We run a region's public hospitals, libraries and museums, where floors are now vacuumed by hand before opening. We invite designs for an indoor service robot with a head: an unattended vacuum sweeper that works among visitors, shows lit eyes and speaks to people in its way.

1. Supply 300 robots a year. The ceiling is €14,000 each, with all tooling written off over the first year.
2. Clean 1,000 m² of dry hard floor or low carpet an hour, turns and overlaps included.
3. Run 2.6 hours at a mean draw of 350 W. Recharge within 8 hours from our existing charging points, which serve 25.6 V packs at 8 A.
4. Hold 5 kg and at least 8 litres of dirt. Exhaust air must leave through an H13 filter.
5. Let one cleaner empty it and take out whatever sweeps the floor, with no tool but a key.
6. Stand 1,000 to 1,250 mm high, so that people see it over seats. Stay within 700 mm wide, 800 mm long and 75 kg empty.
7. Turn round in a 1,200 mm corridor.
8. Climb ramps of 1 in 12 and cross door thresholds of 5 mm.
9. Stop short of stairs from full speed, from any approach, on floors with friction down to 0.3.
10. Stop when its front touches a person, and when a cover over moving parts is opened. Carry an emergency stop to ISO 13850.
11. Make no more than 70 dB(A) at 1 m.
12. Your works cuts, bends and welds metal and assembles machines; ordinary suppliers offer castings, forgings, machining, plastics, rubber, printed parts, woodwork, coatings, wiring and electronics.

**Design reasoning**

**Covering the floor and turning in the corridor**

1. **A 440 mm roller brush at 0.85 m/s.** Slanting stairs allow no more speed. This sweeps 0.44 × 0.85 × 3,600 = 1,346 m²/h, or 1,077 with a fifth lost to turns and overlaps. A 300 mm brush would give about 730 and miss the target.

2. **Drive wheels at mid-length.** The robot turns about the point between them, and its farthest corner is the front lip, 260 mm out and 395 mm ahead. It needs 2 × √(260² + 395²) = 946 mm. With the wheels 180 mm further back it would need 1,262 mm, too much for the corridor.

3. **Four 75 mm castors.** The threshold sets the push: a 1 in 12 ramp takes 57 N at 70 kg. With a full bag the front castors carry an estimated 240 N. Lifting a 75 mm wheel over 5 mm takes 0.576 × 240 = 138 N, or 6.9 N m at each 200 mm drive wheel. A 50 mm castor would ask 9.0 N m, above the drive's rated 8.

**Keeping grip over ramps, and stopping at stairs**

4. **Sprung trailing arms.** At the foot of a 1 in 12 ramp, rigidly mounted drive wheels would hang 7 mm clear between the castors. Each arm, 6 mm steel, lets its wheel drop 11 mm and rise 9 mm. Spring and module weight together put 172 N on each wheel.

5. **Braking on slippery floors.** The arm's pivot is 78 mm up and 130 mm ahead, so braking at friction 0.3 leaves 172 / (1 + 0.6 × 0.3) = 146 N a wheel. That gives 2 × 146 × 0.3 / 70 = 1.25 m/s². A sensor looking down at 45 degrees sees the floor 610 mm ahead of the front castors, but on a slanting approach the corner sensors see only 370 mm ahead of the drive wheels. From 1 m/s, with 50 ms of delay, the robot would need 450 mm. The wheel driver therefore holds it to 0.85 m/s everywhere, since a map can lack a stair; it then stops in 0.85² / (2 × 1.25) + 0.05 × 0.85 = 0.33 m.

6. **Wheel drive.** A 150 W, 3,000 rpm motor with a 30:1 gearbox gives 100 rpm; 81 rpm is 0.85 m/s. The gearbox is rated at 12 N m. The axle runs in two 6004 bearings 40 mm apart, so the gearbox carries no wheel load. A 0.3 N m brake on the motor holds 9 N m at the wheel; the ramp asks 2.9.

**A tall body from cheap tools**

7. **Posts and shelves.** A 4 mm steel base plate carries eight 300 mm slotted posts in two storeys. A welded tube tower would also stand, but posts let the air system be built on its own shelf at the bench. The 11 kg battery sits on the base plate to keep the weight low.

8. **Vacuum-formed skin.** Five injection moulds for the large shells, at perhaps €100,000 each, would add €1,670 a robot. Formed 3 mm ABS needs only simple tools. Small moulded bosses with M4 inserts are bonded inside. The two head shells are moulded, because screw posts and speaker grilles must be formed in them. Their front edges, and the face rim that meets them, lean 3 degrees; upright edges would leave the lower shell's mould to shut off at only about 1 degree beside the face.

**Lifting grit and keeping dust in**

9. **A floating brush deck.** An extruded housing hangs on two arms, and two skids set the bristles 3 mm into the floor. A belt with 18 and 72 teeth turns the motor's 3,000 rpm and 0.38 N m into 750 rpm and 1.5 N m at the brush.

10. **A self-locking lift.** Raising the deck takes an estimated 10 N m. At its 400 N stall the 300 N actuator could bend the brush housing's 3 mm top, so its bridge on the power board must be set to limit the current, and with it the force to about 200 N. The actuator has at least 93 mm of lever over the whole travel, so it gives 18 N m. It lifts the brush 30 mm. A slotted eye lets the deck ride up by itself.

11. **Tray, bag, blower, filter.** Grit drops into a one-litre tray; dust goes on to a bag. A bagless bin would cost less to run, but would release dust at emptying in a hospital. After its corner is cut away for the riser, the bag holds about 9 litres. At 0.1 bar each chamber side carries about 720 N. A flat 4 mm HDPE wall would bow by several millimetres, so flutes 16 mm deep stiffen it.

12. **Quiet air.** The 300 W blower hangs on three rubber mounts in a steel box lined with 10 mm foam. The H13 cassette closes the box.

**Energy, stopping and wiring**

13. **Battery.** A 25.6 V, 40 Ah iron phosphate pack gives 25.6 × 40 × 0.9 / 350 = 2.6 h, using 90% of its charge. It recharges in about 5 h at 8 A.

14. **Two stop channels.** The stop button has two contacts. Each drops a relay in the motor supply, one brake and one torque-off input. Switches at the hood, the side covers and the rear door open the relays too. The rear door needs one because a steel guard covers the blower's inlet, but taking off the exhaust filter bares its outlet slots.

15. **Sensing people.** A lidar, two depth cameras and ten sonars slow the robot. Cord switches in the front lip stop it on touch.

16. **Cables.** Battery and motor leads stay low; the computer's leads climb on the left and the controls' on the right. The head's harness goes up the hollow neck. A flexible hose and cable loops follow the deck, and the hood, flanks and rear shell have their own plugs.

**Making**

- Formed ABS shells: one pull direction each; routed inside corners.
- Laser-cut, bent steel and aluminium: brackets, shelves, trays. Chassis brackets have tenons that locate them for welding.
- Turned stainless steel: axles, spacers, brush stubs. Turned aluminium: bearing housings.
- Extrusions: brush housing, rubber lip, sealing strip.
- Sintered PA12: ducts, grips, neck sleeve. The ducts and the sleeve would need costly cores at 300 a year.
- Injection moulds: two head shells, face rim, boss and tray, with draft.
- Rotational moulding: bag chamber. Die-cut foam: gaskets.
- Bought: motors, gearboxes, brakes, wheels, castors, brush, belt, blower, filters, battery, computer, sensors, switches.

**Assembly and service**

1. Weld and coat the chassis; fit castors, hood hinges, lower posts and wheel modules.
2. Add battery rails, wheel driver and board trays.
3. Lower on the air system, then the top shelf with neck and computer; fit the sensor mast.
4. Pin the brush deck and connect its lift.
5. Slide in the battery, lay the harnesses and test with the wheels raised.
6. Fit chest, hood, flanks, rear shell and head, then bands and side covers.
7. In service, a key opens the rear door and four knurled nuts free the bag lid. Under the hood, one thumb screw frees the tray and two free the brush's end plate.

**Check against the brief**

1. Price: not costed. Formed shells, printed ducts and bolted posts serve it; before release, parts, labour and a 300th of the tooling must be summed against €14,000.
2. Area: to be tested. The sum gives 0.44 × 0.85 × 3,600 × 0.8 = 1,077 m²/h at the speed that stairs allow, which is enough only if turns and overlaps take no more than a quarter; brush torque on carpet is to be tested too.
3. Run time: met by a new pack, at 89% of its charge; before release, a larger pack or a renewal date must allow for ageing, and the mean draw be measured. Charging: met, about 5 of 8 h.
4. Dirt: met, about 9 litres, and 5 kg at some 45 of the 190 MPa that the bag shelf's aluminium bears. An H13 cassette is fitted; leakage past it is to be tested.
5. Emptying and brush removal: met, by key and fingers; the 100 mm brush leaves through a 104 mm opening.
6. Size: met, 1,110 high, 626 wide and about 685 long. Mass: met by estimate, 65 kg.
7. Corridor: met, 946 mm.
8. Ramp: met by calculation. The lip needs 21 mm at the ramp's foot and has 27. Threshold: it takes 6.9 of 8 N m but, from standstill, a friction of 0.33, so it is missed on floors at 0.3. There the robot must back off and take a run, which at 0.85 m/s carries 25 J for a lift of 1.7 J. It must also raise the deck first, as a square edge would jam the skids' steep noses. Both must be programmed and tried before release.
9. Stairs: partly missed. Met by calculation straight on, 330 of 610 mm, on a slanting approach, 330 of 370 mm, and in reverse, where speed is held to 0.3 m/s, 50 of 100 mm. Missed at the end of a step, which one corner sensor alone may see: the front castors run 145 mm ahead of the drive wheels, so only 370 - 145 = 225 of the 330 mm are left before one drops. Before release, two far sensors must take the place of the one, each aimed at the floor ahead of a front castor's outer edge. To be tried before release at a slanting stair edge, and at the end of a step.
10. Touch: partly missed. The lip is sensed, but has no stroke to stop in, and the hood's nose and ends have no switch. Range sensors must slow the robot to 0.2 m/s before contact. It still runs on 0.2² / (2 × 1.25) + 0.05 × 0.2 = 0.026 m, so before release a soft switching bumper with more give than that must cover lip, nose and ends, and open wide enough round the sonars to leave their beams free; its added length must be checked at the ramp's foot. Cover switches: at the hood, side covers and rear door they open the relays; before release, tests must show that the brush stands still before a hand can reach it, and the impeller before the filter can be off, or each needs a brake. ISO 13850, with the firmware's relay and brake sequence: to be tested.
11. Noise: to be tested.
12. Making: met; all but our own metalwork and assembly comes from ordinary suppliers.
13. Head: lit eyes and two speakers are fitted; speech over the blower's noise is to be tested.

The model still lacks the soft bumper with its openings round the sonars, the second far sensor and the lift's current limit.

design.py (build123d, millimetres) builds the pieces and their assembly, and ends with product, the parts list, where each made piece names the folder of its shop programs. Its other words: bodies: what moves as one, the first standing still; joins: how the copies of a body hold; joints: a tree, each at 0 in the pose drawn; stops: copies that meet at the end of a range; loops: pins that close a linkage; couples: gears, screws, belts and cables; rolls: how it runs on the floor; springs: their two ends; cables: drawn only; order: each copy with the way it comes from, and how far; show: about six seconds of the product at work; along: threaded on before the wire is fixed; carries: the load of its use; yearly: how many are made in a year; spec: the ratings, loads, sizes and flows of such a product; drives: what moves each axis; tools: tool points with their payload; harnesses: wires and cables with their ends, holds and runs, cut to length. Part 1 of 5:

FILE: design.py
"""Indoor service robot with a head: an unattended vacuum sweeper on two sprung drive wheels and four castors.

The origin lies on the floor, midway between the drive wheels. The robot faces -Y; "left" is -X.
"""
import math
from functools import cache

from build123d import *


# ---------------------------------------------------------------- sizes of the skin
WALL = 3  # formed shells
TRIM_WALL = 2  # formed bands and side covers
HEAD_WALL = 2.5  # moulded shells
BOND, TAPE = 0.1, 0.2  # glue line; adhesive tape under the bands
SEAM, REAR_GAP = 0.8, 1.3  # gaps between shells
ROUTED = 5.5  # inside corners that the router leaves

# Control rows of the body: z, half width, front y, rear y, fullness in front, fullness behind, y of the widest line
BODY = [
    (-60, 309, -230, 288, 7.2, 3.5, -10), (30, 308, -230, 288, 7.5, 3.5, -10), (130, 304, -230, 288, 7.9, 3.3, -10),
    (240, 314, -230, 280, 8.0, 3.3, -10), (340, 305, -230, 258, 6.6, 2.9, -10), (420, 277, -227, 224, 4.7, 2.4, -10),
    (500, 239, -223, 193, 3.9, 2.4, -10), (590, 208, -218, 169, 4.0, 2.7, -10), (690, 183, -214, 151, 4.0, 3.1, -10),
    (780, 188, -201, 133, 4.0, 3.5, -10), (845, 202, -169, 113, 3.9, 3.5, -10), (882, 221, -121, 94, 3.9, 3.3, -10),
    (900, 172, -90, 71, 3.4, 3.2, -10), (899, 100, -72, 38, 2.5, 2.5, -15), (899, 30, -45, 5, 2.0, 2.0, -20)]
SKIRT_Z = 22
BACK_Y, BACK_LEAN = 225, 11  # the rear seam starts here at the skirt and leans forward
CHEST_PULL, FLANK_PULL, BAND_PULL = 34, 25, (0.62, -0.62, 0.48)  # degrees above -Y; degrees ahead of X; a direction
BAND_INNER = [(98, -230, 317), (101, -227, 410), (108, -220, 520), (113, -211, 640), (119, -198, 738), (132, -181, 793),
              (156, -140, 854), (173, -99, 884), (182, -52, 893), (184, 0, 894), (166, 53, 892)]
BAND_OUTER = [(139, -230, 317), (141, -226, 410), (143, -216, 520), (143, -201, 640), (147, -185, 738), (163, -163, 790),
              (191, -115, 848), (206, -80, 863), (211, -40, 866), (211, 8, 866), (198, 58, 868)]
CHEST_LAP, FLANK_LAP = 0.36, 0.58  # where the two shells end, as a share of the band's width
ARCH = [(275, -216, 106), (285, -210, 100), (297, -194, 78), (303, -172, 44), (305, -162, SKIRT_Z)]
COVER_Y, COVER_Z, COVER_A, COVER_B, COVER_FULL = -21, 231, 184, 160, 2.25  # oval side cover: centre, half axes, fullness
RING_WIDTH, RING_SHIFT, RING_HIGH = 8, 1.5, 3
COVER_LAP = 24
GRIP = [(-38, 266), (-54, 292), (-46, 340), (-27, 380), (0, 382), (19, 378), (4, 336), (-17, 290)]  # y, z
GRIP_DEPTH, GRIP_WALL = 10, 2
FLANK_SONARS = [(-18, 531, 28), (-10, 464, 42)]  # y, z, diameter
BUTTON_Z, BUTTON_TILT, BEZEL_D, BEZEL_DEPTH, BUTTON_D = 789, 22, 84, 18, 48
WINDOW_ZS, WINDOW_W, WINDOW_H, WINDOW_T = (655, 539), 90, 27, 3
DOT_D, DOT_PITCH = 5, 8.5

HOOD_HALF, HOOD_REAR, HOOD_FRONT, HOOD_TOP, HOOD_BOTTOM = 267, -215, -375, 273, 44
HOOD_DRAFT, HOOD_EDGE = 3, 8
HOOD_FLAT = 85  # the straight part of the top
HOOD_BROW = [(-334, 264), (-359, 249), (-378, 213), (-386, 160), (-381, 105), (HOOD_FRONT, 56)]  # y, z
HOOD_FLARE = [(0, 135), (4, 105), (16, 84), (26, 64), (28, 40), (29, 10)]  # outward, z
CREST_HALF, CREST_HIGH, CREST_SIDE = 124, 2, (9, 6)  # the raised panel on the hood's top; run and fall of its sides
CREST_BROW = [(-332, 267), (-348, 258), (-353, 244)]  # y, z
FRONT_SONAR_D, FRONT_SONAR_Z, FRONT_SONAR_PITCH = 39, 166, 148
PLUG_Y, PLUG_Z, PLUG_D = -292, 176, 42
UPSTAND_HALF, UPSTAND_TOP, UPSTAND_Y, UPSTAND_T, UPSTAND_R = 219, 314.5, -231.6, 5, 10
LIP_HALF, LIP_TIP, LIP_T = 260, -395, WALL + BOND
LIP_LOW, LIP_HIGH = 27, 34  # the lip clears the foot of a 6 degree ramp
CLIP_W, CLIP_H, CLIP_T, CLIP_PITCH, CLIP_HOLES = 44, 8, 3, 177, 28

HEAD_Z, FACE_Y, FACE_R = 1027, -157, 700  # parting of the head, front of the face, radius of the face in plan
# Control rows of the head: y, half width, bottom, top, fullness below, fullness above, widest line, share of the face's bow
HEAD = [
    (FACE_Y, 70, -20, 25, 2.4, 2.25, 0, 1), (FACE_Y, 125, -39, 46, 2.4, 2.25, 0, 1), (FACE_Y, 160, -53, 61, 2.4, 2.25, 0, 1),
    (FACE_Y, 175, -63, 71, 2.4, 2.25, 0, 1), (FACE_Y, 184, -70, 78, 2.4, 2.25, 0, 1), (-149, 188, -74, 81, 2.4, 2.25, 0, 1),
    (-125, 192, -82, 83, 2.4, 2.2, 0, 0.8), (-85, 200, -91, 82, 2.35, 2.1, 0, 0.35), (-35, 212, -96, 79, 2.3, 2.1, 0, 0),
    (20, 215, -90, 74, 2.2, 2.15, 0, 0), (70, 185, -70, 63, 2.1, 2.1, 0, 0), (105, 109, -42, 39, 2, 2, 0, 0), (110, 16, -7, 7, 2, 2, 0, 0)]
RIM_DEPTH, RIM_LEAN = 9, 3  # depth at the head's parting; the lean lets the head shells' moulds shut off
SEAM_BAND_Y, SEAM_BAND_H, SEAM_BAND_T = -100, 12, 0.6  # the raised band under the head's parting starts here, and runs round the back
VISOR_A, VISOR_B, VISOR_FULL, VISOR_T, VISOR_LAP = 169, 62, 2.35, 2, 4
EYE_Z, EYE_X, EYE_D = 1031, 78, 36
NECK_Y = -20
SLEEVE = [(84, 876), (78, 898), (70, 916), (70, 934), (80, 958)]  # radius, z

# ---------------------------------------------------------------- frames
MIN_Z = (Align.CENTER, Align.CENTER, Align.MIN)
MAX_Z = (Align.CENTER, Align.CENTER, Align.MAX)
SIDES = {"Left": -1, "Right": 1}


def cos(degrees):
    return math.cos(math.radians(degrees))


def sin(degrees):
    return math.sin(math.radians(degrees))


def tan(degrees):
    return math.tan(math.radians(degrees))


BACK = Plane((0, BACK_Y, SKIRT_Z), (-1, 0, 0), (0, cos(BACK_LEAN), sin(BACK_LEAN)))
CHEST_VIEW = Plane((0, 0, 0), (1, 0, 0), (0, -cos(CHEST_PULL), sin(CHEST_PULL)))
FLANK_VIEW = Plane((0, 0, 0), (sin(FLANK_PULL), cos(FLANK_PULL), 0), (cos(FLANK_PULL), -sin(FLANK_PULL), 0))
BAND_VIEW = Plane((0, 0, 0), (1, 1, 0), BAND_PULL)
HEAD_FRAME = Plane((0, 0, HEAD_Z), (-1, 0, 0), (0, 1, 0))

# ---------------------------------------------------------------- sizes of the inside, all of them
SONAR_RIM, SONAR_DEPTH, SONAR_FACE = 6, 11, 1.5
NECK_HOLE, PANEL_HOLE = 92, 22.3  # IEC 60947-5-1 hole for 22 mm controls
DOOR_ZS, DOOR_W, DOOR_R, DOOR_GAP = (154, 752), 250, 25, 1
VENT_Z, VENT_L, VENT_W = 400, 80, 11
LOCK_ZS, LOCK_D = (184, 722), 19
DOOR_SEAT, DOOR_SEAT_LAP, DOOR_SEAT_ZS = (22, 30), 7, (215, 480, 655)
MAGNET_D, FIXING_TURNS = 12, (62, 118, 242, 298)  # magnets hold the left side cover; the right one, over the power board, is screwed
COVER_NUT_BASE, COVER_NUT_BARREL, COVER_NUT_BED = (15, 1), (7, 5), 0.15  # diameters and heights; the glue under its middle
CORD_Y, CORD_Z, CORD_D, CORD_L, CORD_SLIT = -388, LIP_LOW + 3, 4, 255, 2.8  # the bumper's switches
REAR_SONAR_Z, REAR_SCREW_X, REAR_SCREW_Z, REAR_TAB_W = 118, 118, 787, 16
BOSS_D, BOSS_W, BOSS_H, BOSS_FOOT, BOSS_WEB, BOSS_REACH = 11, 20, 14, 3.5, 4.5, 17  # the insert lies BOSS_REACH from the shell
BOSS_CROWN, BOSS_APEX = 50, 4  # radius of its foot, and height of that radius's centre
CLEAR = {3: 3.4, 4: 4.5, 5: 5.5, 6: 6.6, 8: 9}  # ISO 273 clearance holes
TAP_DRILL = {3: 2.5, 4: 3.3, 5: 4.2, 6: 5, 8: 6.8}
CLINCH_HOLE, INSERT_HOLE, STANDOFF_HOLE, STANDOFF_L, SHELL_HOLE = 5.4, 5, 4.2, 8, 5.5

BASE_Z, BASE_T, STEEL_T, LUG_T, DECK_LUG_T, SHEET_T = 159, 4, 3, 6, 10, 2
BASE_TOP = BASE_Z + BASE_T
BASE_FRONT = HOOD_REAR + 1
BASE_EDGE = [(264, BASE_FRONT), (287, -190), (296, -150), (296, -100), (218, -100), (218, 100), (290, 100), (282, 150), (264, 192), (231, 234), (160, 262)]
TENON_L, TENON_H, TENON_PLAY = 20, 3, 0.2  # tenons locate the brackets for welding
HOOD_BRACKET_X, HOOD_BRACKET_Y, HOOD_BOSS_ZS = 218, -192, (224, 251)
HINGE_Y, HINGE_Z, HINGE_EAR, HINGE_D, HINGE_L, HINGE_SHAFT, HOOD_OPEN = -244, 259, 8, 10, 14, 6, 80
HOOD_ARM_SLOPE, HOOD_ARM_EDGE, HOOD_PIN_D, HOOD_PIN_L, HOOD_PIN_REACH = 68, 5, 6, 20, 24  # the arm's front edge meets a pin when the hood is open
HOOD_ARM_X = HOOD_BRACKET_X + HINGE_L + 1
STAY_X, STAY_FOOT, STAY_ZS, BUMPER_STOP_X, BUMPER_STOP_Y = 257, 20, (LIP_HIGH - 1, 59), 265, -182
REED_SIZE, REED_HOLES, TIE_MOUNT = (23, 14, 6), 14, (19, 19, 4.5)
REEDS = [(-289, -126, -90), (289, -126, 90), (-246, -206, 0), (123, 259, 180)]  # x, y, turn: the switches of the two side covers, of the hood and of the rear door
MAGNET_SHIFT = 8  # a side cover's magnet faces one blade of its reed, so that its flux runs through the contact
CASTORS = [(-80, -170), (80, -170), (-160, 180), (160, 180)]
CASTOR_D, CASTOR_W, CASTOR_H, CASTOR_TRAIL, CASTOR_PLATE, CASTOR_HOLES = 75, 25, 100, 25, (67, 77, 2.5), (51.5, 61.5)
CASTOR_BRACKET = (104, 84)
# The far cliff sensor sees the floor 610 mm ahead of the front castors, those in the hood's corners 370 mm ahead of the wheels,
# and the rear ones 100 mm behind the rear castors. With a full bag and 50 ms of delay, the robot stops from 0.85 m/s in 210 mm
# at a friction of 0.6 and in 330 mm at 0.3, and in 50 mm from its reversing speed of 0.3 m/s.
CLIFF_SIZE, CLIFF_HOLES = (13, 20, 9), 13
FRONT_CLIFF, REAR_CLIFF = (-355, 46, 20), (210, 124, 20)  # y, z, outward tilt
FAR_CLIFF, FAR_CLIFF_TILT = (-22, -200.5, 557), 45  # the middle of its lenses; it looks down through the lower chest window
FAR_BRACKET_W, FAR_BRACKET_HOLES, FAR_BRACKET_Z = 24, 12, 610
CLIFF_WAYS = [(-229, 200), (229, 200)]
MOTOR_WAYS, MOTOR_WAY_D, WAY_D = [(-45, -56), (45, -56)], 10, 22  # cable holes in the base plate
BASE_TIES = [(145, -70), (145, -165)]  # each between two holes

WHEEL_D, WHEEL_W, TRACK, WHEEL_RATIO = 200, 50, 500, 30
AXLE_Z = WHEEL_D / 2
# Trailing arms: driving presses the wheels on the floor, and braking draws the chassis down on its castors
ARM_X, PIVOT_Y, PIVOT_Z, BUMP, DROOP = 178, -130, 78, 4, 5  # the foot of a 6 degree ramp takes 8.9 of the 11.4 mm of droop
PIVOT_X, PIVOT_SPAN, PIVOT_D, BUSH_L, BRACKET_W = 176, 60, 10, 9, 48
BRACKET_XS = (PIVOT_X - PIVOT_SPAN / 2, PIVOT_X + PIVOT_SPAN / 2 - LUG_T)
BUFFER_YS, BUFFER_D, BUFFER_H, BUFFER_STUD = (86, -178), 20, 15, 18
SPRING_X, SPRING_Y, TAB_Z, TAB_SIZE = 202, 70, 70, 36
SPRING_D, SPRING_WIRE, SPRING_COILS, SPRING_FREE, SEAT_T = 22, 2, 10, 115, 2  # 172 N on each wheel; the castors carry the other 46%
SPRING_LOW = TAB_Z + LUG_T + SEAT_T
SPRING_FITTED = BASE_Z - SEAT_T - SPRING_LOW
GEARBOX_D, GEARBOX_L, GEARBOX_PCD, MOTOR_L, BRAKE_D, BRAKE_L, BRAKE_PCD, ENCODER_L = 76, 60, 65, 58, 56, 29, 48, 14
MOTOR_X = ARM_X - GEARBOX_L
BRAKE_X = MOTOR_X - MOTOR_L
ENCODER_X = BRAKE_X - BRAKE_L
# Turned pieces: (diameter, length) of each step from z = 0, outside and then inside
HOUSING_X, AXLE_X, BEARING_XS, HUB_X = 178.5, 156, (186, 226), 274
BEARING_HOUSING = [(49.9, 5.5), (78, 6), (52, 51)], [(41.98, 19.5), (37, 28), (41.98, 15)]  # N7 seats for 6004
AXLE = [(13.98, 25.5), (25, 4.5), (20.01, 52), (19.97, 35)], []
AXLE_KEYS = [(5, 18, 12.5, 7), (6, 25, 101, 10)]  # DIN 6885 keys: width, length, middle, radius of the shaft
AXLE_TAP = (8, 22)
BEARING_SPACER = [(25, 28)], [(20.2, 28)]
PIVOT_TUBE = [[(d, PIVOT_SPAN - 2 * LUG_T - 3)] for d in (20, 12)]
SPRING_SEAT = [(7.8, 3), (24, SEAT_T), (17, 28)], []  # the two spigots guide the spring
EYE_LENS = [(EYE_D + 6, 2), (EYE_D, VISOR_T + 1)], []
LEAD_IN = 0.5

ROLLER_Y, ROLLER_D, ROLLER_L, ROLLER_HEX = -300, 100, 440, 16
ROLLER_Z = ROLLER_D / 2
DECK_Y, DECK_Z, DECK_HALF, DECK_T, DECK_UP, DECK_DOWN = -140, 130, 222, 6, 10.4, 3.6
LUG_X = DECK_HALF - 1.5 - DECK_LUG_T
TUNNEL_R, TUNNEL_WALL, TUNNEL_TOP, TUNNEL_LOW = 53, 3, 58, -41  # the roller housing, about the roller's axis
TUNNEL_PORTS, PORT_TAP = [(-48.5, 50.5), (48.5, 50.5), (48.5, -36)], 14
SUCTION_X, SUCTION_Y, SUCTION_W, SUCTION_L, SUCTION_R = 0, -8, 108, 22, 8  # the port in its top
STRIP, STRIP_BEAD, STRIP_T, STRIP_L, STRIP_PLAY = (57.5, -37), 4, 1.5, 11, 0.3  # the rubber strip behind the brush
# The flap before the brush: litter up to 8 mm high passes under it, and higher litter folds its fingers back
FLAP_SIZE, FLAP_T, FLAP_LAND, FLAP_LEAN = (2 * DECK_HALF - 2, 32), 0.5, 12, 15
FLAP_SLOTS, FLAP_PITCH, FLAP_SLOT, FLAP_R = 36, 12, 2, 0.8
SKID_LOW, SKID_SCREWS = 3 - ROLLER_Z, [(-46, -16), (46, -16)]  # on its skids, the deck bends the bristles by 3 mm
SKID_XS = (DECK_HALF + 2 * DECK_T, DECK_HALF + DECK_T)
HOLDER_X, HOLDER_PCD, STUB_X = DECK_HALF - 6, 44, 190
BEARING_HOLDER = [(54, 6), (33.9, DECK_T)], [(27.98, 10.5), (24, 1.5)]  # N7 seat for 6001
BRUSH_PLAY = 2.5  # end play, for the length and the warming of the brush's core
IDLE_STUB = [(ROLLER_HEX / cos(30), 22 - BRUSH_PLAY), (15.5, 6.5 + DECK_T), (12.01, 9)], []
DRIVE_STUB = [(ROLLER_HEX / cos(30), 22), (15.5, 6.5), (12.01, 9), (11.97, 19)], []
BRUSH_WAY, END_PLATE_D, END_SCREWS, DECK_LOW = ROLLER_D + 4, 110, [(-33, 51), (60, 26)], -43
STUB_KEY, STUB_TAP = (4, 14, 48, 6), (4, 12)
BELT_X, BELT_W, BELT_PITCH, PULLEY_TEETH, BELT_CENTRES = 239, 15, 3, (18, 72), 107.9  # centres for a belt of 119 teeth
BELT_BACK, BELT_LAND, BELT_SET = 0.8, 0.38, 1  # the motor slides by BELT_SET each way to tension the belt
BRUSH_MOTOR_Z, BRUSH_MOTOR_D, BRUSH_MOTOR_L, BRUSH_MOTOR_PCD = ROLLER_Z + BELT_CENTRES, 57, 105, 46
GUARD_SCREWS, GUARD_DEPTH = [(-36, 85), (36, 85)], 25.5
LIFT_X, HORN_PIN, LUG_PIN = 80, (-262, 205), (-100, 235)
LIFT_SPAN = math.dist(HORN_PIN, LUG_PIN)
DECK_BOLT_Y, HORN_BOLT_XS, COVER_BOLTS, COVER_BOLT_Z, DUCT_BOLTS = -266, (98, 116), 200, -22, 66
TRAY_X, TRAY_W, TRAY_L, TRAY_TOP, TRAY_WALL, TRAY_TAB, TRAY_GAP, TRAY_BACK = -65, 266, 84, 103, 2, 2.5, 2, 3.7
TRAY_CHIMNEY, TRAY_REACH = 64, 17  # the tray holds one litre below its chimney's rim
PORT_GASKET = [[size + more for size in (SUCTION_W, SUCTION_L)] for more in (16, 0)]
TRAY_GASKET, TRAY_GASKET_DROP = (56, 46, 6), 2  # drawn free; the tray squeezes it by 25 to 38%
OUTLET_Z, ELBOW_R, SPIGOT_L, BARB, PIPE_FLANGE = 80, 30, 28, 0.8, 4
HOSE_BORE, HOSE_D, HOSE_LOW, INLET = 38, 44, (-130, -180), (-68, -97)

POST, POST_L, POST_TAP, SHELF_T = 20, 300, 16, 3
LOWER_POSTS = [(x, y) for x in (-175, 175) for y in (-130, 60)]
UPPER_POSTS = [(x, y) for x in (-146, 146) for y in (-130, 55)]
MID_Z = BASE_TOP + POST_L
MID_TOP = MID_Z + SHELF_T
TOP_Z = MID_TOP + POST_L
TOP_TOP = TOP_Z + SHELF_T
BOARD_TRAY_X, BOARD_Y, BOARD_Z, TRAY_SIZE, TRAY_SCREW_ZS = 185, -35, 335, (250, 190), (250, 420)
EDGE_CLIPS = [(-1, -21, 1), (-1, -89, 1), (-1, -61, -1), (-1, 29, -1),  # where cables cross a tray's edge: side, y, upper (1) or lower edge
              (1, -89, 1), (1, 31, 1), (1, -101, -1), (1, -75, -1), (1, -49, -1), (1, -9, -1), (1, 19, -1), (1, 31, -1), (1, -29, -1), (1, -62, -1), (-1, -105, 1)]
BOARD_SIZE, BOARD_HOLES, BOARD_T = (160, 130), [(x, y) for x in (-75, 0, 75) for y in (-60, 60)], 1.6
BOARD_X, FUSE_PEG = BOARD_TRAY_X + STANDOFF_L, (-41.6, -42.25)
MAST_Y, MAST_W, MAST_TOP, MAST_HOLES, MAST_FOOT_HOLES, LIDAR_Z, LIDAR_SIZE, LIDAR_HOLES = -166, 100, 675, 60, 80, 250, 42, 30
CAMERA_SIZE, CAMERA_HOLES = (90, 25, 34), 45
BATTERY_SIZE, BATTERY_Y, BATTERY_FOOT, BATTERY_SOCKET = (200, 240, 160), 105, (8, 20), (70, 80)
RAIL_PLAY, RAIL_L, RAIL_HOLES, STOP_W, STOP_HOLES = 1.5, 170, 130, 120, 80  # the play is beside and above the battery's foot
RAIL_X = BATTERY_SIZE[0] / 2 + BATTERY_FOOT[0] + RAIL_PLAY
RAIL_NECK, RAIL_TONGUE, RAIL_FLARE = 8, 14, 25  # the lead-in at each end
DRIVER_SIZE, DRIVER_Y, DRIVER_HOLES = (136, 64, 32), -109, (126, 44)
COMPUTER_SIZE, COMPUTER_AT, COMPUTER_HOLES = (104, 120, 42), (-102, -40), (94, 80)
SHOULDER_X, SHOULDER_Y, SHOULDER_TOP = 100, 32, 886
CONSOLE = Plane((0, 104, 822), BACK.x_dir, BACK.z_dir)
CONTROLS = {"stop": (0, 48), "main": (-66, 38), "charge": (66, 38)}  # place along the console, hole in the shell

CHAMBER_SIZE, CHAMBER_Y, CHAMBER_R, CHAMBER_SHOULDER, CHAMBER_WALL, CHAMBER_MOUTH = (256, 254, 284), -24, 12, 24, 4, (208, 236, 34)
FLUTE_W, FLUTE_DEPTH, FLUTE_PITCH, FLUTE_SLOPE, FLUTE_R = 48, 16, 70, 35, 6  # flutes stiffen the walls against the suction, and keep air ways open round the bag
BAG_SIZE, BAG_R, BAG_Y, BAG_WALL = (204, 228, 230), 36, -14, 1.5
BAG_SHELF_SIZE, BAG_SHELF_T, BAG_SHELF_SLOT = (196, 208, (CHAMBER_SIZE[2] - BAG_SIZE[2]) / 2), 1.5, (74, 12)
INLET_L, RISER_SOCKET, RISER_Z, RISER_BEND, RISER_SPOUT = 45, 20, 200, 22, 30
LID_SIZE, LID_T, LID_SCREWS, SEALING_WASHER = (234, 262, 10), 6, (216, 244), (12, 4.1, 1.5)
LID_GAP, BLOWER_GAP, BOX_GAP, SPACER_D = 5, 5, 2, 8  # the room that each gasket is squeezed into
LID_Y, LID_Z = CHAMBER_Y + CHAMBER_SIZE[1] / 2, MID_TOP + CHAMBER_SIZE[2] / 2
INLET_BOLTS, INLET_RING, FAN_Y, FAN_D, FAN_INLET = 56, (42, 2), 20, 130, 50
LID_GASKET, BLOWER_GASKET, BOX_GASKET_T = (*[[size + more * k for size, k in zip(CHAMBER_MOUTH, (2, 2, 1))] for more in (11, 1)], 7), (FAN_INLET + 22, FAN_INLET + 2, 7), 3  # drawn free; fitted, they give 29 to 33%
FAN_MOUNTS = [(76 * cos(a), FAN_Y + 76 * sin(a)) for a in (30, 150, 270)]
FAN_GUARD_T, FAN_GUARD_SLOT, FAN_GUARD_BAR = 1.5, 7, 1.5
BOX_HALF, BOX_YS, BOX_H, BOX_T, BOX_FLANGE = 118, (-68, 110), 118, 1.5, 21
BOX_Z, BOX_Y = MID_Z - BOX_GAP - BOX_H, sum(BOX_YS) / 2
BOX_SCREWS = [(x, y) for x in (-132, 132) for y in (-45, 90)]
BLOWER_WAY, BLOWER_WAY_D = (78, 392), 13  # x and z of the blower's grommet
FILTER_SIZE, FILTER_SCREWS, PAD_SIZE, PAD_R = (190, 84, 24), 172, (160, 100, 10), 5
FILTER_WINDOW = (FILTER_SIZE[0] - 44, FILTER_SIZE[1] - 20)
# Frame gaskets: outer and inner size
FILTER_GASKET = [[size + more for size in FILTER_WINDOW] for more in (16, 0)]
BOX_GASKET = [[2 * (BOX_HALF + wider), BOX_YS[1] - BOX_YS[0] + longer] for wider, longer in ((BOX_FLANGE, 10), (-5, -13))]
# The blower's rubber mounts; should one part, the pad 1.5 mm under the blower catches it
MOUNT_D = 15  # diameter
MOUNT_H = 15  # height over the plates, without studs
MOUNT_THREAD = 4  # thread, major diameter
MOUNT_PLATE = 1.5  # thickness of the plates
MOUNT_LOW_STUD = [10]  # stud below the lower plate, none in kind C
MOUNT_LOW_NUT = []  # depth of the tapped hole in the lower plate, none in kinds A and B
MOUNT_TOP_STUD = []  # stud above the upper plate, none in kinds B and C
MOUNT_TOP_NUT = [4]  # depth of the tapped hole in the upper plate, none in kind A

NECK_D, NECK_WALL, NECK_PCD, NECK_FLANGE, NECK_WAY_Z = 50, 2, 70, 84, 850
HEAD_PLATE_T, HEAD_PLATE_HOLE, HEAD_BOSS_D, HEAD_PILOT = 3, 5, 9.6, INSERT_HOLE + 0.12  # drafted to size at the insert
HEAD_SCREWS = [(side * x, y) for side in (-1, 1) for x, y in ((185, -68), (175, 41))]
SPEAKER_X, SPEAKER_Y, SPEAKER_D, SPEAKER_HOLES = 105, 0, 50, 60
GRILLE_D, GRILLE_PITCH, GRILLE_ROWS = 6, 10, 5
EYE_FLANGE_Y, EYE_BOARD_SIZE, EYE_BOARD_HOLES = -120, (204, 50), [(-97, 18), (-45, 18), (45, 18), (97, 18)]


# ---------------------------------------------------------------- features that several pieces share
def circle_of(pcd, count, start=0, centre=(0, 0)):
    return [(centre[0] + pcd / 2 * cos(start + 360 * k / count), centre[1] + pcd / 2 * sin(start + 360 * k / count)) for k in range(count)]


def corners_of(size, centre=(0, 0)):
    return [(centre[0] + i * size[0] / 2, centre[1] + j * size[1] / 2) for i in (-1, 1) for j in (-1, 1)]


def pair_of(pitch, centre=(0, 0)):
    return [(centre[0] + i * pitch / 2, centre[1]) for i in (-1, 1)]


def both_halves(points):
    return [*points, *[(-x, y) for x, y in points[::-1]]]


def holes(*patterns):
    """A sketch of round holes; each pattern is a diameter and its places."""
    with BuildSketch() as sketch:
        for d, places in patterns:
            with Locations(*places):
                Circle(d / 2)
    return sketch.sketch


def rounded(points, radius):
    with BuildSketch() as sketch:
        Polygon(*points, align=None)
        fillet(sketch.vertices(), radius)
    return sketch.sketch


def bend_radius(t):
    return 4 if t == 3 else t


def bent(points, t):
    """The section of a bent sheet that lies to the left of a line through the points."""
    line = [Vector(p) for p in points]
    ways = [(b - a).normalized() for a, b in zip(line, line[1:])]
    lefts = [Vector(-w.Y, w.X) for w in (ways[0], *ways, ways[-1])]
    other = [p + (a + b) * t / (1 + a.dot(b)) for p, a, b in zip(line, lefts, lefts[1:])]
    with BuildSketch() as sketch:
        Polygon(*line, *other[::-1], align=None)
        for k in range(1, len(line) - 1):
            inner, outer = (other[k], line[k]) if ways[k - 1].cross(ways[k]).Z > 0 else (line[k], other[k])
            fillet(sketch.vertices().sort_by_distance(inner)[0], bend_radius(t))
            fillet(sketch.vertices().sort_by_distance(outer)[0], bend_radius(t) + t)
    return sketch.sketch


def contour(steps, way):
    """(radius, z) along the steps of a shaft (way 1) or a bore (-1), with a lead-in on every edge that stands out."""
    points, z = [], 0
    for k, (d, length) in enumerate(steps):
        near = [steps[i][0] if 0 <= i < len(steps) else d - way * 9 for i in (k - 1, k + 1)]
        first, last = (way * (d - other) > 4 * LEAD_IN for other in near)
        points += [(d / 2 - way * LEAD_IN, z), (d / 2, z + LEAD_IN)] if first else [(d / 2, z)]
        z += length
        points += [(d / 2, z - LEAD_IN), (d / 2 - way * LEAD_IN, z)] if last else [(d / 2, z)]
    return points


def revolved(profile):
    with BuildPart() as part:
        with BuildSketch(Plane.XZ):
            Polygon(*profile, align=None)
        revolve(axis=Axis.Z)
    return part.part


def turned(outside, inside):
    outer = contour(outside, 1)
    return revolved(outer + (contour(inside, -1)[::-1] or [(0, outer[-1][1]), (0, 0)]))


def tube(outer, inner, length):
    with BuildPart() as part:
        with BuildSketch():
            Circle(outer / 2)
            Circle(inner / 2, mode=Mode.SUBTRACT)
        extrude(amount=length)
    return part.part


def plate(outline, t, *patterns):
    with BuildPart() as part:
        with BuildSketch():
            add(outline)
            if patterns:
                add(holes(*patterns), mode=Mode.SUBTRACT)
        extrude(amount=t)
    return part.part


def make_key(width, length, middle, radius):
    """A parallel key where it sits on a shaft along Z, on the side of +Y."""
    with BuildPart() as part:
        with BuildSketch(Plane((0, radius - 0.6 * width, middle), (0, 0, 1), (0, 1, 0))):
            SlotOverall(length, width)
        extrude(amount=width)
    return part.part


def keyed_bore(d, width):
    with BuildSketch() as sketch:
        Circle(d / 2)
        Rectangle(width, d / 2 + 0.4 * width + 0.3, align=(Align.CENTER, Align.MIN))
    return sketch.sketch


def end_tap(d, depth, z):
    """A blind tapped hole, down from z, with the rest of its tap hole."""
    core = TAP_DRILL[d] / 2
    return revolved([(0, z), (0, z - depth - 4 - 0.6 * core), (core, z - depth - 4), (core, z - depth), (d / 2, z - depth), (d / 2, z)])


# ---------------------------------------------------------------- sculpted bodies
def blend(rows, t):
    """The row at t on the cubic B-spline that the rows control; it starts on the first row and ends on the last."""
    ends = [[2 * a - b for a, b in zip(rows[i], rows[j])] for i, j in ((0, 1), (-1, -2))]
    padded = [ends[0], *rows, ends[1]]
    k = min(max(int(t), 0), len(rows) - 2)
    f = t - k
    weights = ((1 - f) ** 3, 3 * f**3 - 6 * f * f + 4, -3 * f**3 + 3 * f * f + 3 * f + 1, f**3)
    return [sum(w * v for w, v in zip(weights, column)) / 6 for column in zip(*padded[k:k + 4])]


def skin_point(rows, t, turn):
    """A point of the section at t, which is two halves of superellipses."""
    level, half, front, rear, full_front, full_rear, widest, *bow = blend(rows, t)
    across, along = cos(turn), sin(turn) * (rear - front) / 2
    full, depth = (full_rear, rear - widest) if along > 0 else (full_front, widest - front)
    reach = (abs(across) ** full + abs(along / depth) ** full) ** (-1 / full)
    x = half * reach * across
    return Vector(x, widest + reach * along, level + sum(bow) * (FACE_R - math.sqrt(FACE_R**2 - x**2)))


def skin_normal(rows, t, turn):
    around = skin_point(rows, t, turn + 0.05) - skin_point(rows, t, turn - 0.05)
    return around.cross(skin_point(rows, t + 0.001, turn) - skin_point(rows, t - 0.001, turn)).normalized()


def hull(rows, out, around, between):
    """The solid lofted through the rows, grown by out along its normals."""
    rings, last = [], (len(rows) - 1) * between
    turns = [270 + 360 * k / around for k in range(around)]
    for i in range(last + 1):
        points = [skin_point(rows, i / between, a) + skin_normal(rows, i / between, a) * out for a in turns]
        if i in (0, last):
            points = [Vector(p.X, p.Y, points[0].Z) for p in points]
        rings.append(Wire([Edge.make_spline(points, periodic=True, parameters=list(range(around + 1)))]))
    return Solid.make_loft(rings)


@cache
def body(out=0):
    return hull(BODY, out, 72, 3)


@cache
def head(out=0):
    return hull(HEAD, out, 36, 3).transform_shape(HEAD_FRAME.reverse_transform)


def spot(solid, start, toward):
    """The plane that touches the solid where a line from start meets it; its X is level."""
    hits = solid.find_intersection_points(Axis(start, toward))
    point, normal = next(hit for hit in hits if (hit[0] - Vector(start)).dot(Vector(toward)) > 0)
    return Plane(point, Vector(0, 0, 1).cross(normal), normal)


def seen(view, points):
    """Points as they lie in a view."""
    return [tuple(view.to_local_coords(Vector(p)))[:2] for p in points]


def oval(a, b, full, centre=(0, 0), count=48):
    turns = [360 * k / count for k in range(count)]
    reach = [(abs(cos(t)) ** full + abs(sin(t)) ** full) ** (-1 / full) for t in turns]
    return [(centre[0] + a * r * cos(t), centre[1] + b * r * sin(t)) for t, r in zip(turns, reach)]


def stretches(points, closed=False):
    """A smooth line through the points, laid in eight stretches."""
    line = Edge.make_spline([Vector(p) for p in points], periodic=closed)
    return [Edge.make_spline([line @ ((k + i / 8) / 8) for i in range(9)], [line % (k / 8), line % ((k + 1) / 8)], scale=False) for k in range(8)]


def loop(points):
    return Face(Wire(stretches(points, True)))


def largest(part):
    return part.solids().sort_by(SortBy.VOLUME)[-1]


def on_tool(view, shell):
    """The shell in the frame of its view."""
    with BuildPart() as part:
        add(view.to_local_coords(largest(shell)))
    return part.part


def left_of(piece):
    with BuildPart() as part:
        add(piece)
        mirror(about=Plane.YZ, mode=Mode.REPLACE)
    return part.part


def under_band(share):
    return [Vector(a) + (Vector(b) - Vector(a)) * share for a, b in zip(BAND_INNER, BAND_OUTER)]


def on_seam(start, toward):
    """Where a line in the rear seam's plane meets the inside of the shells."""
    plane = BACK.offset(-REAR_GAP)
    return spot(body(-WALL), plane.from_local_coords(start), plane.x_dir * toward[0] + plane.y_dir * toward[1]).origin


def on_flank(y, z, out=0):
    return spot(body(out), (500, y, z), (-1, 0, 0))


def on_chest(z, out=0):
    return spot(body(out), (0, -500, z), (0, 1, 0))


def on_back(z, out=0, x=0):
    return spot(body(out), (x, 500, z), (0, -1, 0))


def fixing_planes():
    rim = oval(COVER_A - COVER_LAP / 2, COVER_B - COVER_LAP / 2, COVER_FULL, (COVER_Y, COVER_Z), 360)
    return [on_flank(*rim[turn]) for turn in FIXING_TURNS]


def ring_lead():
    """Where the light ring's lead goes through the flank."""
    return on_flank(*oval(COVER_A + RING_WIDTH / 2, COVER_B + RING_WIDTH / 2 + SEAM, COVER_FULL, (COVER_Y + RING_SHIFT, COVER_Z), 360)[50])


@cache
def flank_holes(side):
    """As they lie on the right flank."""
    sonars = [(d - SONAR_RIM, on_flank(y, z)) for y, z, d in FLANK_SONARS]
    return sonars + [(SHELL_HOLE if side > 0 else MAGNET_D + 0.2, plane) for plane in fixing_planes()] + [(5.5, ring_lead())]


def cover_holes():
    return [(SHELL_HOLE, plane.offset(BOND + TRIM_WALL)) for plane in fixing_planes()]


def drilled(shell, bores):
    """A shell in the flank's view, with holes that are given as they lie in the robot."""
    with BuildPart() as part:
        add(shell)
        for d, plane in bores:
            with Locations(FLANK_VIEW.location.inverse() * plane.location):
                Cylinder(d / 2, 14, mode=Mode.SUBTRACT)
    return part.part


def button_plane():
    return Plane(on_chest(BUTTON_Z).origin, (1, 0, 0), (0, -cos(BUTTON_TILT), sin(BUTTON_TILT)))


# ---------------------------------------------------------------- body shells, each with Z the way it leaves its tool
@cache
def make_chest():
    edge = seen(CHEST_VIEW, [*under_band(CHEST_LAP)[:-1], on_seam((-172, 1000), (0, -1))])
    rear = seen(CHEST_VIEW, [on_seam((x, 1000), (0, -1)) for x in (-172, -155, -120, -60, 0, 60, 120, 155, 172)])
    neck, button = seen(CHEST_VIEW, [(0, NECK_Y, BODY[-1][0] - WALL), button_plane().origin])
    with BuildPart() as part:
        with BuildSketch(CHEST_VIEW.offset(345)):
            with BuildLine():
                add(stretches(edge))
                mirror(about=Plane.YZ)
                Spline(*rear)
                Line(edge[0], (-edge[0][0], edge[0][1]))
            make_face()
            with Locations(neck):
                Ellipse(NECK_HOLE / 2, NECK_HOLE / 2 * sin(CHEST_PULL) + WALL, mode=Mode.SUBTRACT)
            with Locations(button):
                Circle(BEZEL_D / 2 - 2, mode=Mode.SUBTRACT)
            with Locations(*seen(CHEST_VIEW, [on_chest(z).origin for z in WINDOW_ZS])):
                SlotOverall(WINDOW_W - 10, WINDOW_H - 11, mode=Mode.SUBTRACT)
        extrude(amount=300)
        split(bisect_by=BACK.offset(6), keep=Keep.BOTTOM)
        add(body(), mode=Mode.INTERSECT)
        add(body(-WALL), mode=Mode.SUBTRACT)
    return on_tool(CHEST_VIEW, part)


def side_opening():
    """The service opening behind a side cover, in the flank's view; it clears the grip."""
    rim = [on_flank(y, z).origin for y, z in oval(COVER_A - COVER_LAP, COVER_B - COVER_LAP, COVER_FULL, (COVER_Y, COVER_Z), 16)]
    grip = grip_outline(0).bounding_box()
    with BuildSketch() as sketch:
        add(loop(seen(FLANK_VIEW, rim)))
        with Locations((grip.center().X, grip.center().Y)):
            RectangleRounded(grip.size.X + 6, grip.size.Y + 3, ROUTED)
    return sketch.sketch


@cache
def flank_shell():
    front = seen(FLANK_VIEW, [*under_band(FLANK_LAP)[:-1], on_seam((-400, 868), (1, 0))])
    rear = seen(FLANK_VIEW, [on_seam((-400, v), (1, 0)) for v in (868, 850, 820, *range(770, -1, -70))])
    rear[-1] = (rear[-1][0], SKIRT_Z)
    arch = seen(FLANK_VIEW, ARCH)
    steps = seen(FLANK_VIEW, [(UPSTAND_HALF + 1, UPSTAND_Y + 6, BAND_INNER[0][2]), (UPSTAND_HALF + 1, UPSTAND_Y + 6, HOOD_TOP + 1), (*ARCH[0][:2], HOOD_TOP + 1)])
    opening = side_opening()
    with BuildPart() as part:
        with BuildSketch(FLANK_VIEW.offset(100)) as outline:
            with BuildLine():
                Spline(*front)
                Spline(*rear)
                Line(rear[-1], arch[-1])
                Spline(*arch)
                Polyline(front[0], *steps, arch[0])
            make_face()
            fillet([outline.vertices().sort_by_distance(p)[0] for p in (steps[0], steps[2])], ROUTED)
            add(opening, mode=Mode.SUBTRACT)
        extrude(amount=300)
        add(body(), mode=Mode.INTERSECT)
        add(body(-WALL), mode=Mode.SUBTRACT)
    return on_tool(FLANK_VIEW, part)


def make_right_flank():
    return drilled(flank_shell(), flank_holes(1))


def make_left_flank():
    return left_of(drilled(flank_shell(), flank_holes(-1)))


@cache
def make_right_band():
    inner, outer = seen(BAND_VIEW, BAND_INNER), seen(BAND_VIEW, BAND_OUTER)
    outline = Face(Wire([*stretches(inner), Line(inner[-1], outer[-1]), *stretches(outer[::-1]), Line(outer[0], inner[0])]))
    with BuildPart() as part:
        extrude(BAND_VIEW.offset(330) * outline, amount=320, dir=BAND_PULL)
        add(body(TAPE + TRIM_WALL), mode=Mode.INTERSECT)
        add(body(TAPE), mode=Mode.SUBTRACT)
    return on_tool(BAND_VIEW, part)


def make_left_band():
    return left_of(make_right_band())


def on_side(points):
    """The face, in the flank's view, inside a line that is drawn on the right flank by its y and z."""
    return loop(seen(FLANK_VIEW, [on_flank(y, z, BOND + TRIM_WALL).origin for y, z in points]))


def cover_outline(wider=0, higher=0, shift=0):
    return on_side(oval(COVER_A + wider, COVER_B + higher, COVER_FULL, (COVER_Y + shift, COVER_Z), 32))


def side_layer(outline, inner, outer, *openings):
    """What lies between two levels of the skin, inside an outline in the flank's view."""
    sketch = Face(outline.outer_wire(), [opening.outer_wire() for opening in openings])
    with BuildPart() as part:
        extrude(FLANK_VIEW.offset(150) * sketch, amount=250, dir=FLANK_VIEW.z_dir)
        add(body(outer), mode=Mode.INTERSECT)
        add(body(inner), mode=Mode.SUBTRACT)
    return on_tool(FLANK_VIEW, part)


def grip_outline(inset):
    rim = on_side(GRIP[::-1]).outer_wire()
    return loop([rim @ (k / 60) + Vector(0, 0, 1).cross(rim % (k / 60)) * inset for k in range(60)])


@cache
def side_cover():
    return side_layer(cover_outline(), BOND, BOND + TRIM_WALL, grip_outline(0))


def make_right_side_cover():
    return drilled(side_cover(), cover_holes())


def make_left_side_cover():
    return left_of(side_cover())


@cache
def make_right_grip():
    cup = side_layer(grip_outline(0.2), -GRIP_DEPTH, BOND + TRIM_WALL)
    hollow = side_layer(grip_outline(GRIP_WALL), GRIP_WALL - GRIP_DEPTH, GRIP_DEPTH)
    with BuildPart() as part:
        add(cup)
        add(hollow, mode=Mode.SUBTRACT)
    return part.part


def make_left_grip():
    return left_of(make_right_grip())


@cache
def make_right_light_ring():
    return side_layer(cover_outline(RING_WIDTH, RING_WIDTH + SEAM, RING_SHIFT), BOND, BOND + RING_HIGH, cover_outline(SEAM, SEAM))


def make_left_light_ring():
    return left_of(make_right_light_ring())


def door_outline(gap):
    (_, low), (_, high) = seen(BACK, [on_back(z).origin for z in DOOR_ZS])
    with BuildSketch() as sketch:
        with Locations((0, (low + high) / 2)):
            RectangleRounded(DOOR_W + 2 * gap, high - low + 2 * gap, DOOR_R + gap)
    return sketch.sketch


def rear_sonar_planes():
    return [on_back(REAR_SONAR_Z, x=k * FRONT_SONAR_PITCH) for k in (-1, 0, 1)]


def rear_screw_planes():
    return [on_back(REAR_SCREW_Z, x=side * REAR_SCREW_X) for side in (-1, 1)]


@cache
def rear_holes():
    return [(FRONT_SONAR_D - SONAR_RIM, plane) for plane in rear_sonar_planes()] + [(SHELL_HOLE, plane) for plane in rear_screw_planes()]


@cache
def make_rear_shell():
    opening = door_outline(DOOR_GAP)
    with BuildPart() as part:
        with BuildSketch(BACK):
            Rectangle(700, 1000, align=(Align.CENTER, Align.MIN))
            add(opening, mode=Mode.SUBTRACT)
            for x, d in CONTROLS.values():
                with Locations(*seen(BACK, [CONSOLE.from_local_coords((x, 0))])):
                    Circle(d / 2, mode=Mode.SUBTRACT)
        extrude(amount=200)
        add(body(), mode=Mode.INTERSECT)
        add(body(-WALL), mode=Mode.SUBTRACT)
        for d, plane in rear_holes():
            with Locations(plane):
                Cylinder(d / 2, 14, mode=Mode.SUBTRACT)
    return on_tool(BACK, part)


@cache
def make_service_door():
    outline = door_outline(0)
    with BuildPart() as part:
        with BuildSketch(BACK):
            add(outline)
            with Locations(*seen(BACK, [on_back(VENT_Z).origin])):
                with GridLocations(VENT_L + 14, 2 * VENT_W, 2, 4):
                    SlotOverall(VENT_L, VENT_W, mode=Mode.SUBTRACT)
        extrude(amount=200)
        add(body(), mode=Mode.INTERSECT)
        add(body(-WALL), mode=Mode.SUBTRACT)
        with Locations(*[on_back(z) for z in LOCK_ZS]):
            Cylinder(LOCK_D / 2 + 0.25, 20, mode=Mode.SUBTRACT)
    return on_tool(BACK, part)


def make_door_seat():
    """Bonded inside the rear shell; the two locks draw the door onto its free end."""
    with BuildPart() as part:
        with BuildSketch():
            RectangleRounded(*DOOR_SEAT, 4)
        extrude(amount=SHEET_T)
    return part.part


def door_seat_plane(z):
    """Just clear of the inside of door and shell, on the right; Z points inward."""
    middle = on_back(z, -WALL, DOOR_W / 2 - DOOR_SEAT_LAP + DOOR_SEAT[0] / 2)
    rim = [middle.from_local_coords((i * DOOR_SEAT[0] / 2, j * DOOR_SEAT[1] / 2, -5)) for i in (-1, 1) for j in (-1, 0, 1)]
    sag = min(middle.to_local_coords(spot(body(-WALL), point, middle.z_dir).origin).Z for point in rim)
    return -middle.offset(sag - BOND)


@cache
def make_button_bezel():
    plane = button_plane()
    with BuildPart() as flange:
        with Locations(plane):
            Cylinder(BEZEL_D / 2, 40)
        add(body(BOND), mode=Mode.SUBTRACT)
    with BuildPart() as part:
        with Locations(plane.offset(-BEZEL_DEPTH - WALL)):
            Cylinder(BEZEL_D / 2 - 4, 40, align=MIN_Z)
        add(flange.part)
        add(body(BOND + TRIM_WALL), mode=Mode.INTERSECT)
        with Locations(plane.offset(-BEZEL_DEPTH)):
            Cone(BEZEL_D / 2 - 10, BEZEL_D / 2 - 4, 30, align=MIN_Z, mode=Mode.SUBTRACT)
            Cylinder(PANEL_HOLE / 2, 20, mode=Mode.SUBTRACT)
    return part.part


def make_sensor_window():
    with BuildPart() as part:
        with BuildSketch():
            SlotOverall(WINDOW_W, WINDOW_H)
            with GridLocations(DOT_PITCH, 0, 3, 1):
                Circle(DOT_D / 2 + 0.1, mode=Mode.SUBTRACT)
        extrude(amount=WINDOW_T)
    return part.part


def make_light_pipe():
    """Three pins on a bar: they carry the camera's status lights out through the window."""
    with BuildPart() as part:
        Box(3 * DOT_PITCH, DOT_D + 3, 2, align=MAX_Z)
        with GridLocations(DOT_PITCH, 0, 3, 1):
            Cylinder(DOT_D / 2 - 0.05, WINDOW_T + 0.5, align=MIN_Z)
        chamfer(part.edges().group_by(Axis.Z)[-1], 0.4)
    return part.part


# ---------------------------------------------------------------- front hood
def hood_top(y):
    return HOOD_TOP + (y - HOOD_REAR) * tan(HOOD_DRAFT)


@cache
def hood_form(inset=0):
    """The hood as a solid, run on past its rear and lower edges."""
    rear, low, front = HOOD_REAR + 10, HOOD_FLARE[-1][1], HOOD_FRONT - 14

    def inside(edge, way, depth=inset):
        return [edge @ (k / 24) + Vector(0, 0, way).cross(edge % (k / 24)) * depth for k in range(25)]

    def profile(points, rise, depth):
        brow = Edge.make_spline([Vector(p) for p in [(HOOD_REAR - HOOD_FLAT, hood_top(HOOD_REAR - HOOD_FLAT) + rise), *points]],
                                [Vector(-cos(HOOD_DRAFT), -sin(HOOD_DRAFT)), Vector(0, -1)], scale=False)
        with BuildSketch() as sketch:
            with BuildLine():
                crown = Spline(*inside(brow, 1, depth), tangents=[brow % 0, brow % 1], tangent_scalars=[1, 1])
                Polyline(crown @ 1, ((crown @ 1).X, low - 5), (rear + 5, low - 5), crown @ 0 - (brow % 0) * (HOOD_FLAT + 15), crown @ 0)
            make_face()
        return sketch.sketch

    with BuildPart() as part:
        for y, flare in ((rear, 1), (front, 0.02)):
            half = HOOD_HALF + (y - HOOD_REAR) * tan(HOOD_DRAFT)
            wall = [*(Vector(half, z) for z in range(300, 150, -35)), *(Vector(half + out * flare, z) for out, z in HOOD_FLARE)]
            side = inside(Edge.make_spline(wall, [Vector(0, -1), Vector(0, -1)], scale=False), -1)
            with BuildSketch(Plane.XZ.offset(-y)):
                with BuildLine():
                    mirror(Spline(*side), about=Plane.YZ)
                    for end in (side[0], side[-1]):
                        Line(end, (-end.X, end.Y))
                make_face()
        loft(ruled=True)
        with BuildSketch(Plane.YZ):
            add(profile(HOOD_BROW, 0, inset))
        extrude(amount=400, both=True, mode=Mode.INTERSECT)
        fillet([e for e in part.edges() if abs((e @ 0.5).X) > 200 and (e @ 0.5).Y < rear - 1 and (e @ 0.5).Z > low + 1], HOOD_EDGE - inset)
        for x, fall in both_halves([(CREST_HALF - 0.3 * inset + CREST_SIDE[0], CREST_SIDE[1]), (CREST_HALF - 0.3 * inset, 0)]):
            with BuildSketch(Plane.YZ.offset(x)):
                add(profile(CREST_BROW, CREST_HIGH, inset + fall))
        loft(ruled=True)
    return part.solid()


def on_hood(x):
    return spot(hood_form(), (x, -500, FRONT_SONAR_Z), (0, 1, 0))


def on_hood_end(side):
    return spot(hood_form(), (side * 500, PLUG_Y, PLUG_Z), (-side, 0, 0))

@cache
def make_front_hood():
    outside, room = hood_form(), hood_form(WALL)
    with BuildPart() as part:
        with Locations((0, HOOD_REAR, HOOD_BOTTOM)):
            Box(700, 200, 300, align=(Align.CENTER, Align.MAX, Align.MIN))
        add(outside, mode=Mode.INTERSECT)
        add(room, mode=Mode.SUBTRACT)
        with Locations(*[on_hood(k * FRONT_SONAR_PITCH) for k in (-1, 0, 1)]):
            Cylinder((FRONT_SONAR_D - SONAR_RIM) / 2, 20, mode=Mode.SUBTRACT)
        with Locations(*[on_hood_end(side) for side in (-1, 1)]):
            Cylinder((PLUG_D - SONAR_RIM) / 2, 20, mode=Mode.SUBTRACT)
    return part.part


def make_upstand_window():
    """Black to the eye and clear to the lidar's infrared."""
    with BuildPart() as part:
        with BuildSketch() as outline:
            Rectangle(2 * UPSTAND_HALF, UPSTAND_TOP - HOOD_TOP - SEAM, align=(Align.CENTER, Align.MIN))
            fillet(outline.vertices().group_by(Axis.Y)[-1], UPSTAND_R)
            Polygon(*both_halves([(CREST_HALF + CREST_SIDE[0], 0), (CREST_HALF + 2, CREST_HIGH)]), align=None, mode=Mode.SUBTRACT)
        extrude(amount=UPSTAND_T)
    return part.part


def make_window_strap():
    """Bonded behind the window's upper edge and the chest's lower one, so that the hood swings free of the window."""
    lap = UPSTAND_TOP - 11
    return plate(rounded(both_halves([(UPSTAND_HALF - 10, lap), (UPSTAND_HALF - 10, UPSTAND_TOP - 1), (85, UPSTAND_TOP - 1), (80, UPSTAND_TOP + 16)]), 2), SHEET_T)


CORD_WAYS, CORD_WAY_D = pair_of(100, (0, CORD_Z)), 2.8  # holes for the switches' leads
CLIP_Z = LIP_HIGH + 0.5 + CLIP_H / 2
LIP_SCREWS = [p for k in (-1, 0, 1) for p in pair_of(CLIP_HOLES, (k * CLIP_PITCH, CLIP_Z))]


def cliff_place(x, sensor, outward):
    """On a plate that faces outward (1) or inward (-1) at x; the sensor looks along its own -Y."""
    y, z, tilt = sensor
    way = math.copysign(1, x) * outward
    return Plane((x, y, z), (0, way, 0), (way, 0, 0)).location * Rot(0, 0, way * math.copysign(tilt, y))


CLIFF_SCREWS = [(0, way * CLIFF_HOLES / 2) for way in (-1, 1)]
ON_CLIFFS = [cliff_place(side * x, sensor, outward) for x, sensor, outward in ((STAY_X - SHEET_T, FRONT_CLIFF, -1), (CASTORS[3][0] + CASTOR_BRACKET[0] / 2, REAR_CLIFF, 1)) for side in (-1, 1)]


def make_lip_rail():
    """Its two stays carry the front cliff sensors, and lead a blow on the lip to the stops on the chassis."""
    low, high = STAY_ZS
    foot = HOOD_REAR - SHEET_T
    with BuildPart() as part:
        with BuildSketch(Plane.XY.offset(low)):
            add(bent(both_halves([(-STAY_X - STAY_FOOT, foot), (-STAY_X, foot), (-STAY_X, HOOD_FRONT + LIP_T)]), SHEET_T))
        extrude(amount=high - low, dir=(0, 0, 1))
        with BuildSketch(Plane.XZ.offset(-HOOD_FRONT - LIP_T)):
            add(holes((CLEAR[3], LIP_SCREWS)))
        extrude(amount=-SHEET_T, mode=Mode.SUBTRACT)
        with Locations(*[place * Pos(*p) for place in ON_CLIFFS[:2] for p in CLIFF_SCREWS]):
            Cylinder(1.5, 3 * SHEET_T, mode=Mode.SUBTRACT)  # M3
    return part.part


def arm_edge(along, out=0, turn=0):
    """A point (y, z) on or before the hood arm's front edge, with the hood opened by turn."""
    slope, across = HOOD_ARM_SLOPE + turn, HOOD_ARM_EDGE + out
    return HINGE_Y + along * cos(slope) - across * sin(slope), HINGE_Z - along * sin(slope) - across * cos(slope)


HOOD_PIN = arm_edge(HOOD_PIN_REACH, HOOD_PIN_D / 2, HOOD_OPEN)


def make_right_hood_arm():
    """The hood's two bosses are screwed to its flange; its ear is pressed on the hinge's shaft."""
    low = HOOD_BOSS_ZS[0] - 9
    screws = [(p.X, p.Z) for p in boss_screws("hood")[2:]]
    with BuildPart() as part:
        with BuildSketch(Plane.XY.offset(low)):
            add(bent([(HOOD_ARM_X + STEEL_T, BASE_FRONT - 10), (HOOD_ARM_X + STEEL_T, BASE_FRONT), (STAY_X, BASE_FRONT)], STEEL_T))
        extrude(amount=HOOD_BOSS_ZS[1] + 9 - low, dir=(0, 0, 1))
        with BuildSketch(Plane.YZ.offset(HOOD_ARM_X)):
            Polygon((BASE_FRONT - 10, low), (BASE_FRONT - 10, HOOD_BOSS_ZS[1] + 9), (HINGE_Y + 4, HINGE_Z + 6), arm_edge(0), arm_edge((arm_edge(0)[1] - low) / sin(HOOD_ARM_SLOPE)), align=None)
            with Locations((HINGE_Y, HINGE_Z)):
                Circle(HINGE_EAR - 0.5)
                Circle(HINGE_SHAFT / 2, mode=Mode.SUBTRACT)
        extrude(amount=STEEL_T)
        with BuildSketch(Plane.XZ.offset(-BASE_FRONT)):
            add(holes((SHELL_HOLE, screws)))
        extrude(amount=-STEEL_T, mode=Mode.SUBTRACT)
    return part.part


def make_left_hood_arm():
    return left_of(make_right_hood_arm())


def lip_section():
    with BuildSketch() as sketch:
        Polygon((HOOD_FRONT + LIP_T, LIP_LOW), (HOOD_FRONT + LIP_T, HOOD_BOTTOM - 0.5), (HOOD_FRONT, HOOD_BOTTOM - 0.5), (HOOD_FRONT, LIP_HIGH),
                (LIP_TIP + 2, LIP_HIGH), (LIP_TIP, LIP_HIGH - 2), (LIP_TIP, LIP_HIGH - 4), (LIP_TIP + 3, LIP_LOW), align=None)
        with Locations((CORD_Y, CORD_Z)):  # the cord switches are pressed into their channel through its slit
            Circle(CORD_D / 2 + 0.2, mode=Mode.SUBTRACT)
            Rectangle(CORD_SLIT, CORD_D, align=(Align.CENTER, Align.MAX), mode=Mode.SUBTRACT)
    return sketch.sketch


def make_bumper_lip():
    with BuildPart() as part:
        with BuildSketch(Plane.YZ):
            add(lip_section())
        extrude(amount=LIP_HALF, both=True)
        with BuildSketch(Plane.XZ.offset(-HOOD_FRONT)):
            add(holes((CLEAR[3], LIP_SCREWS)))
        extrude(amount=-LIP_T, mode=Mode.SUBTRACT)
        with BuildSketch(Plane.XZ.offset(-CORD_Y)):
            add(holes((CORD_WAY_D, CORD_WAYS)))
        extrude(amount=CORD_Y - HOOD_FRONT - LIP_T, mode=Mode.SUBTRACT)
    return part.part


def make_lip_tab():
    with BuildPart() as part:
        with BuildSketch():
            RectangleRounded(CLIP_W, CLIP_H, 1.5)
            with GridLocations(CLIP_HOLES, 0, 2, 1):
                Circle(1.5, mode=Mode.SUBTRACT)  # M3
        extrude(amount=CLIP_T)
    return part.part


# ---------------------------------------------------------------- head
def behind_face(depth):
    """All that lies more than depth behind the face."""
    return Solid.make_cylinder(FACE_R - depth, 400, Plane((0, FACE_Y + FACE_R, HEAD_Z - 200), (0, 1, 0), (0, 0, 1)))


def behind_rim(depth):
    """All that lies behind the face rim; its front leans forward toward the chin, so that the rim can be lowered in."""
    r, more = FACE_R - depth, 200 * tan(RIM_LEAN)
    return Solid.make_cone(r + more, r - more, 400, Plane((0, FACE_Y + FACE_R, HEAD_Z - 200), (0, 1, 0), (0, 0, 1)))


def head_side(way):
    """All that lies above (1) or below (-1) the head's parting."""
    return Solid.make_box(600, 600, 200, Plane((-300, -300, HEAD_Z + (way - 1) * 100)))


def head_cones(places, d, start, end, draft=1):
    """Drafted pins that grow from d at start toward end; both are measured from the parting."""
    way = math.copysign(1, end - start)
    return [Solid.make_cone(d / 2, d / 2 + abs(end - start) * tan(draft), abs(end - start), Plane((x, y, HEAD_Z + start), z_dir=(0, 0, way))) for x, y in places]


def head_features(way):
    """A half shell's bosses, and the holes that its cavity forms."""
    if way > 0:
        return [boss - pilot for boss, pilot in zip(head_cones(HEAD_SCREWS, HEAD_BOSS_D, HEAD_PLATE_T, 60, 0.5), head_cones(HEAD_SCREWS, HEAD_PILOT, 0, 61, -0.5))], []
    rows = [(k - GRILLE_ROWS // 2) * GRILLE_PITCH for k in range(GRILLE_ROWS)]
    sound = [(side * SPEAKER_X + dx, SPEAKER_Y + dy) for side in (-1, 1) for dx in rows for dy in rows if math.hypot(dx, dy) < SPEAKER_D / 2]
    wells = head_cones(HEAD_SCREWS, 9, -HEAD_WALL, -110) + head_cones(HEAD_SCREWS, CLEAR[4], 1, -4, 3)
    wells += head_cones(sound, GRILLE_D, -65, -100)
    return head_cones(HEAD_SCREWS, 13, 0, -75), wells + head_cones([(0, NECK_Y)], NECK_HOLE - 6, -70, -110, 3)


@cache
def seam_band():
    outside, inside = head(SEAM_BAND_T), head(-HEAD_WALL / 2)
    with BuildPart() as part:
        with Locations((0, SEAM_BAND_Y, HEAD_Z)):
            Box(600, 300, SEAM_BAND_H, align=(Align.CENTER, Align.MIN, Align.MAX))
        add(outside, mode=Mode.INTERSECT)
        add(inside, mode=Mode.SUBTRACT)
    return part.part
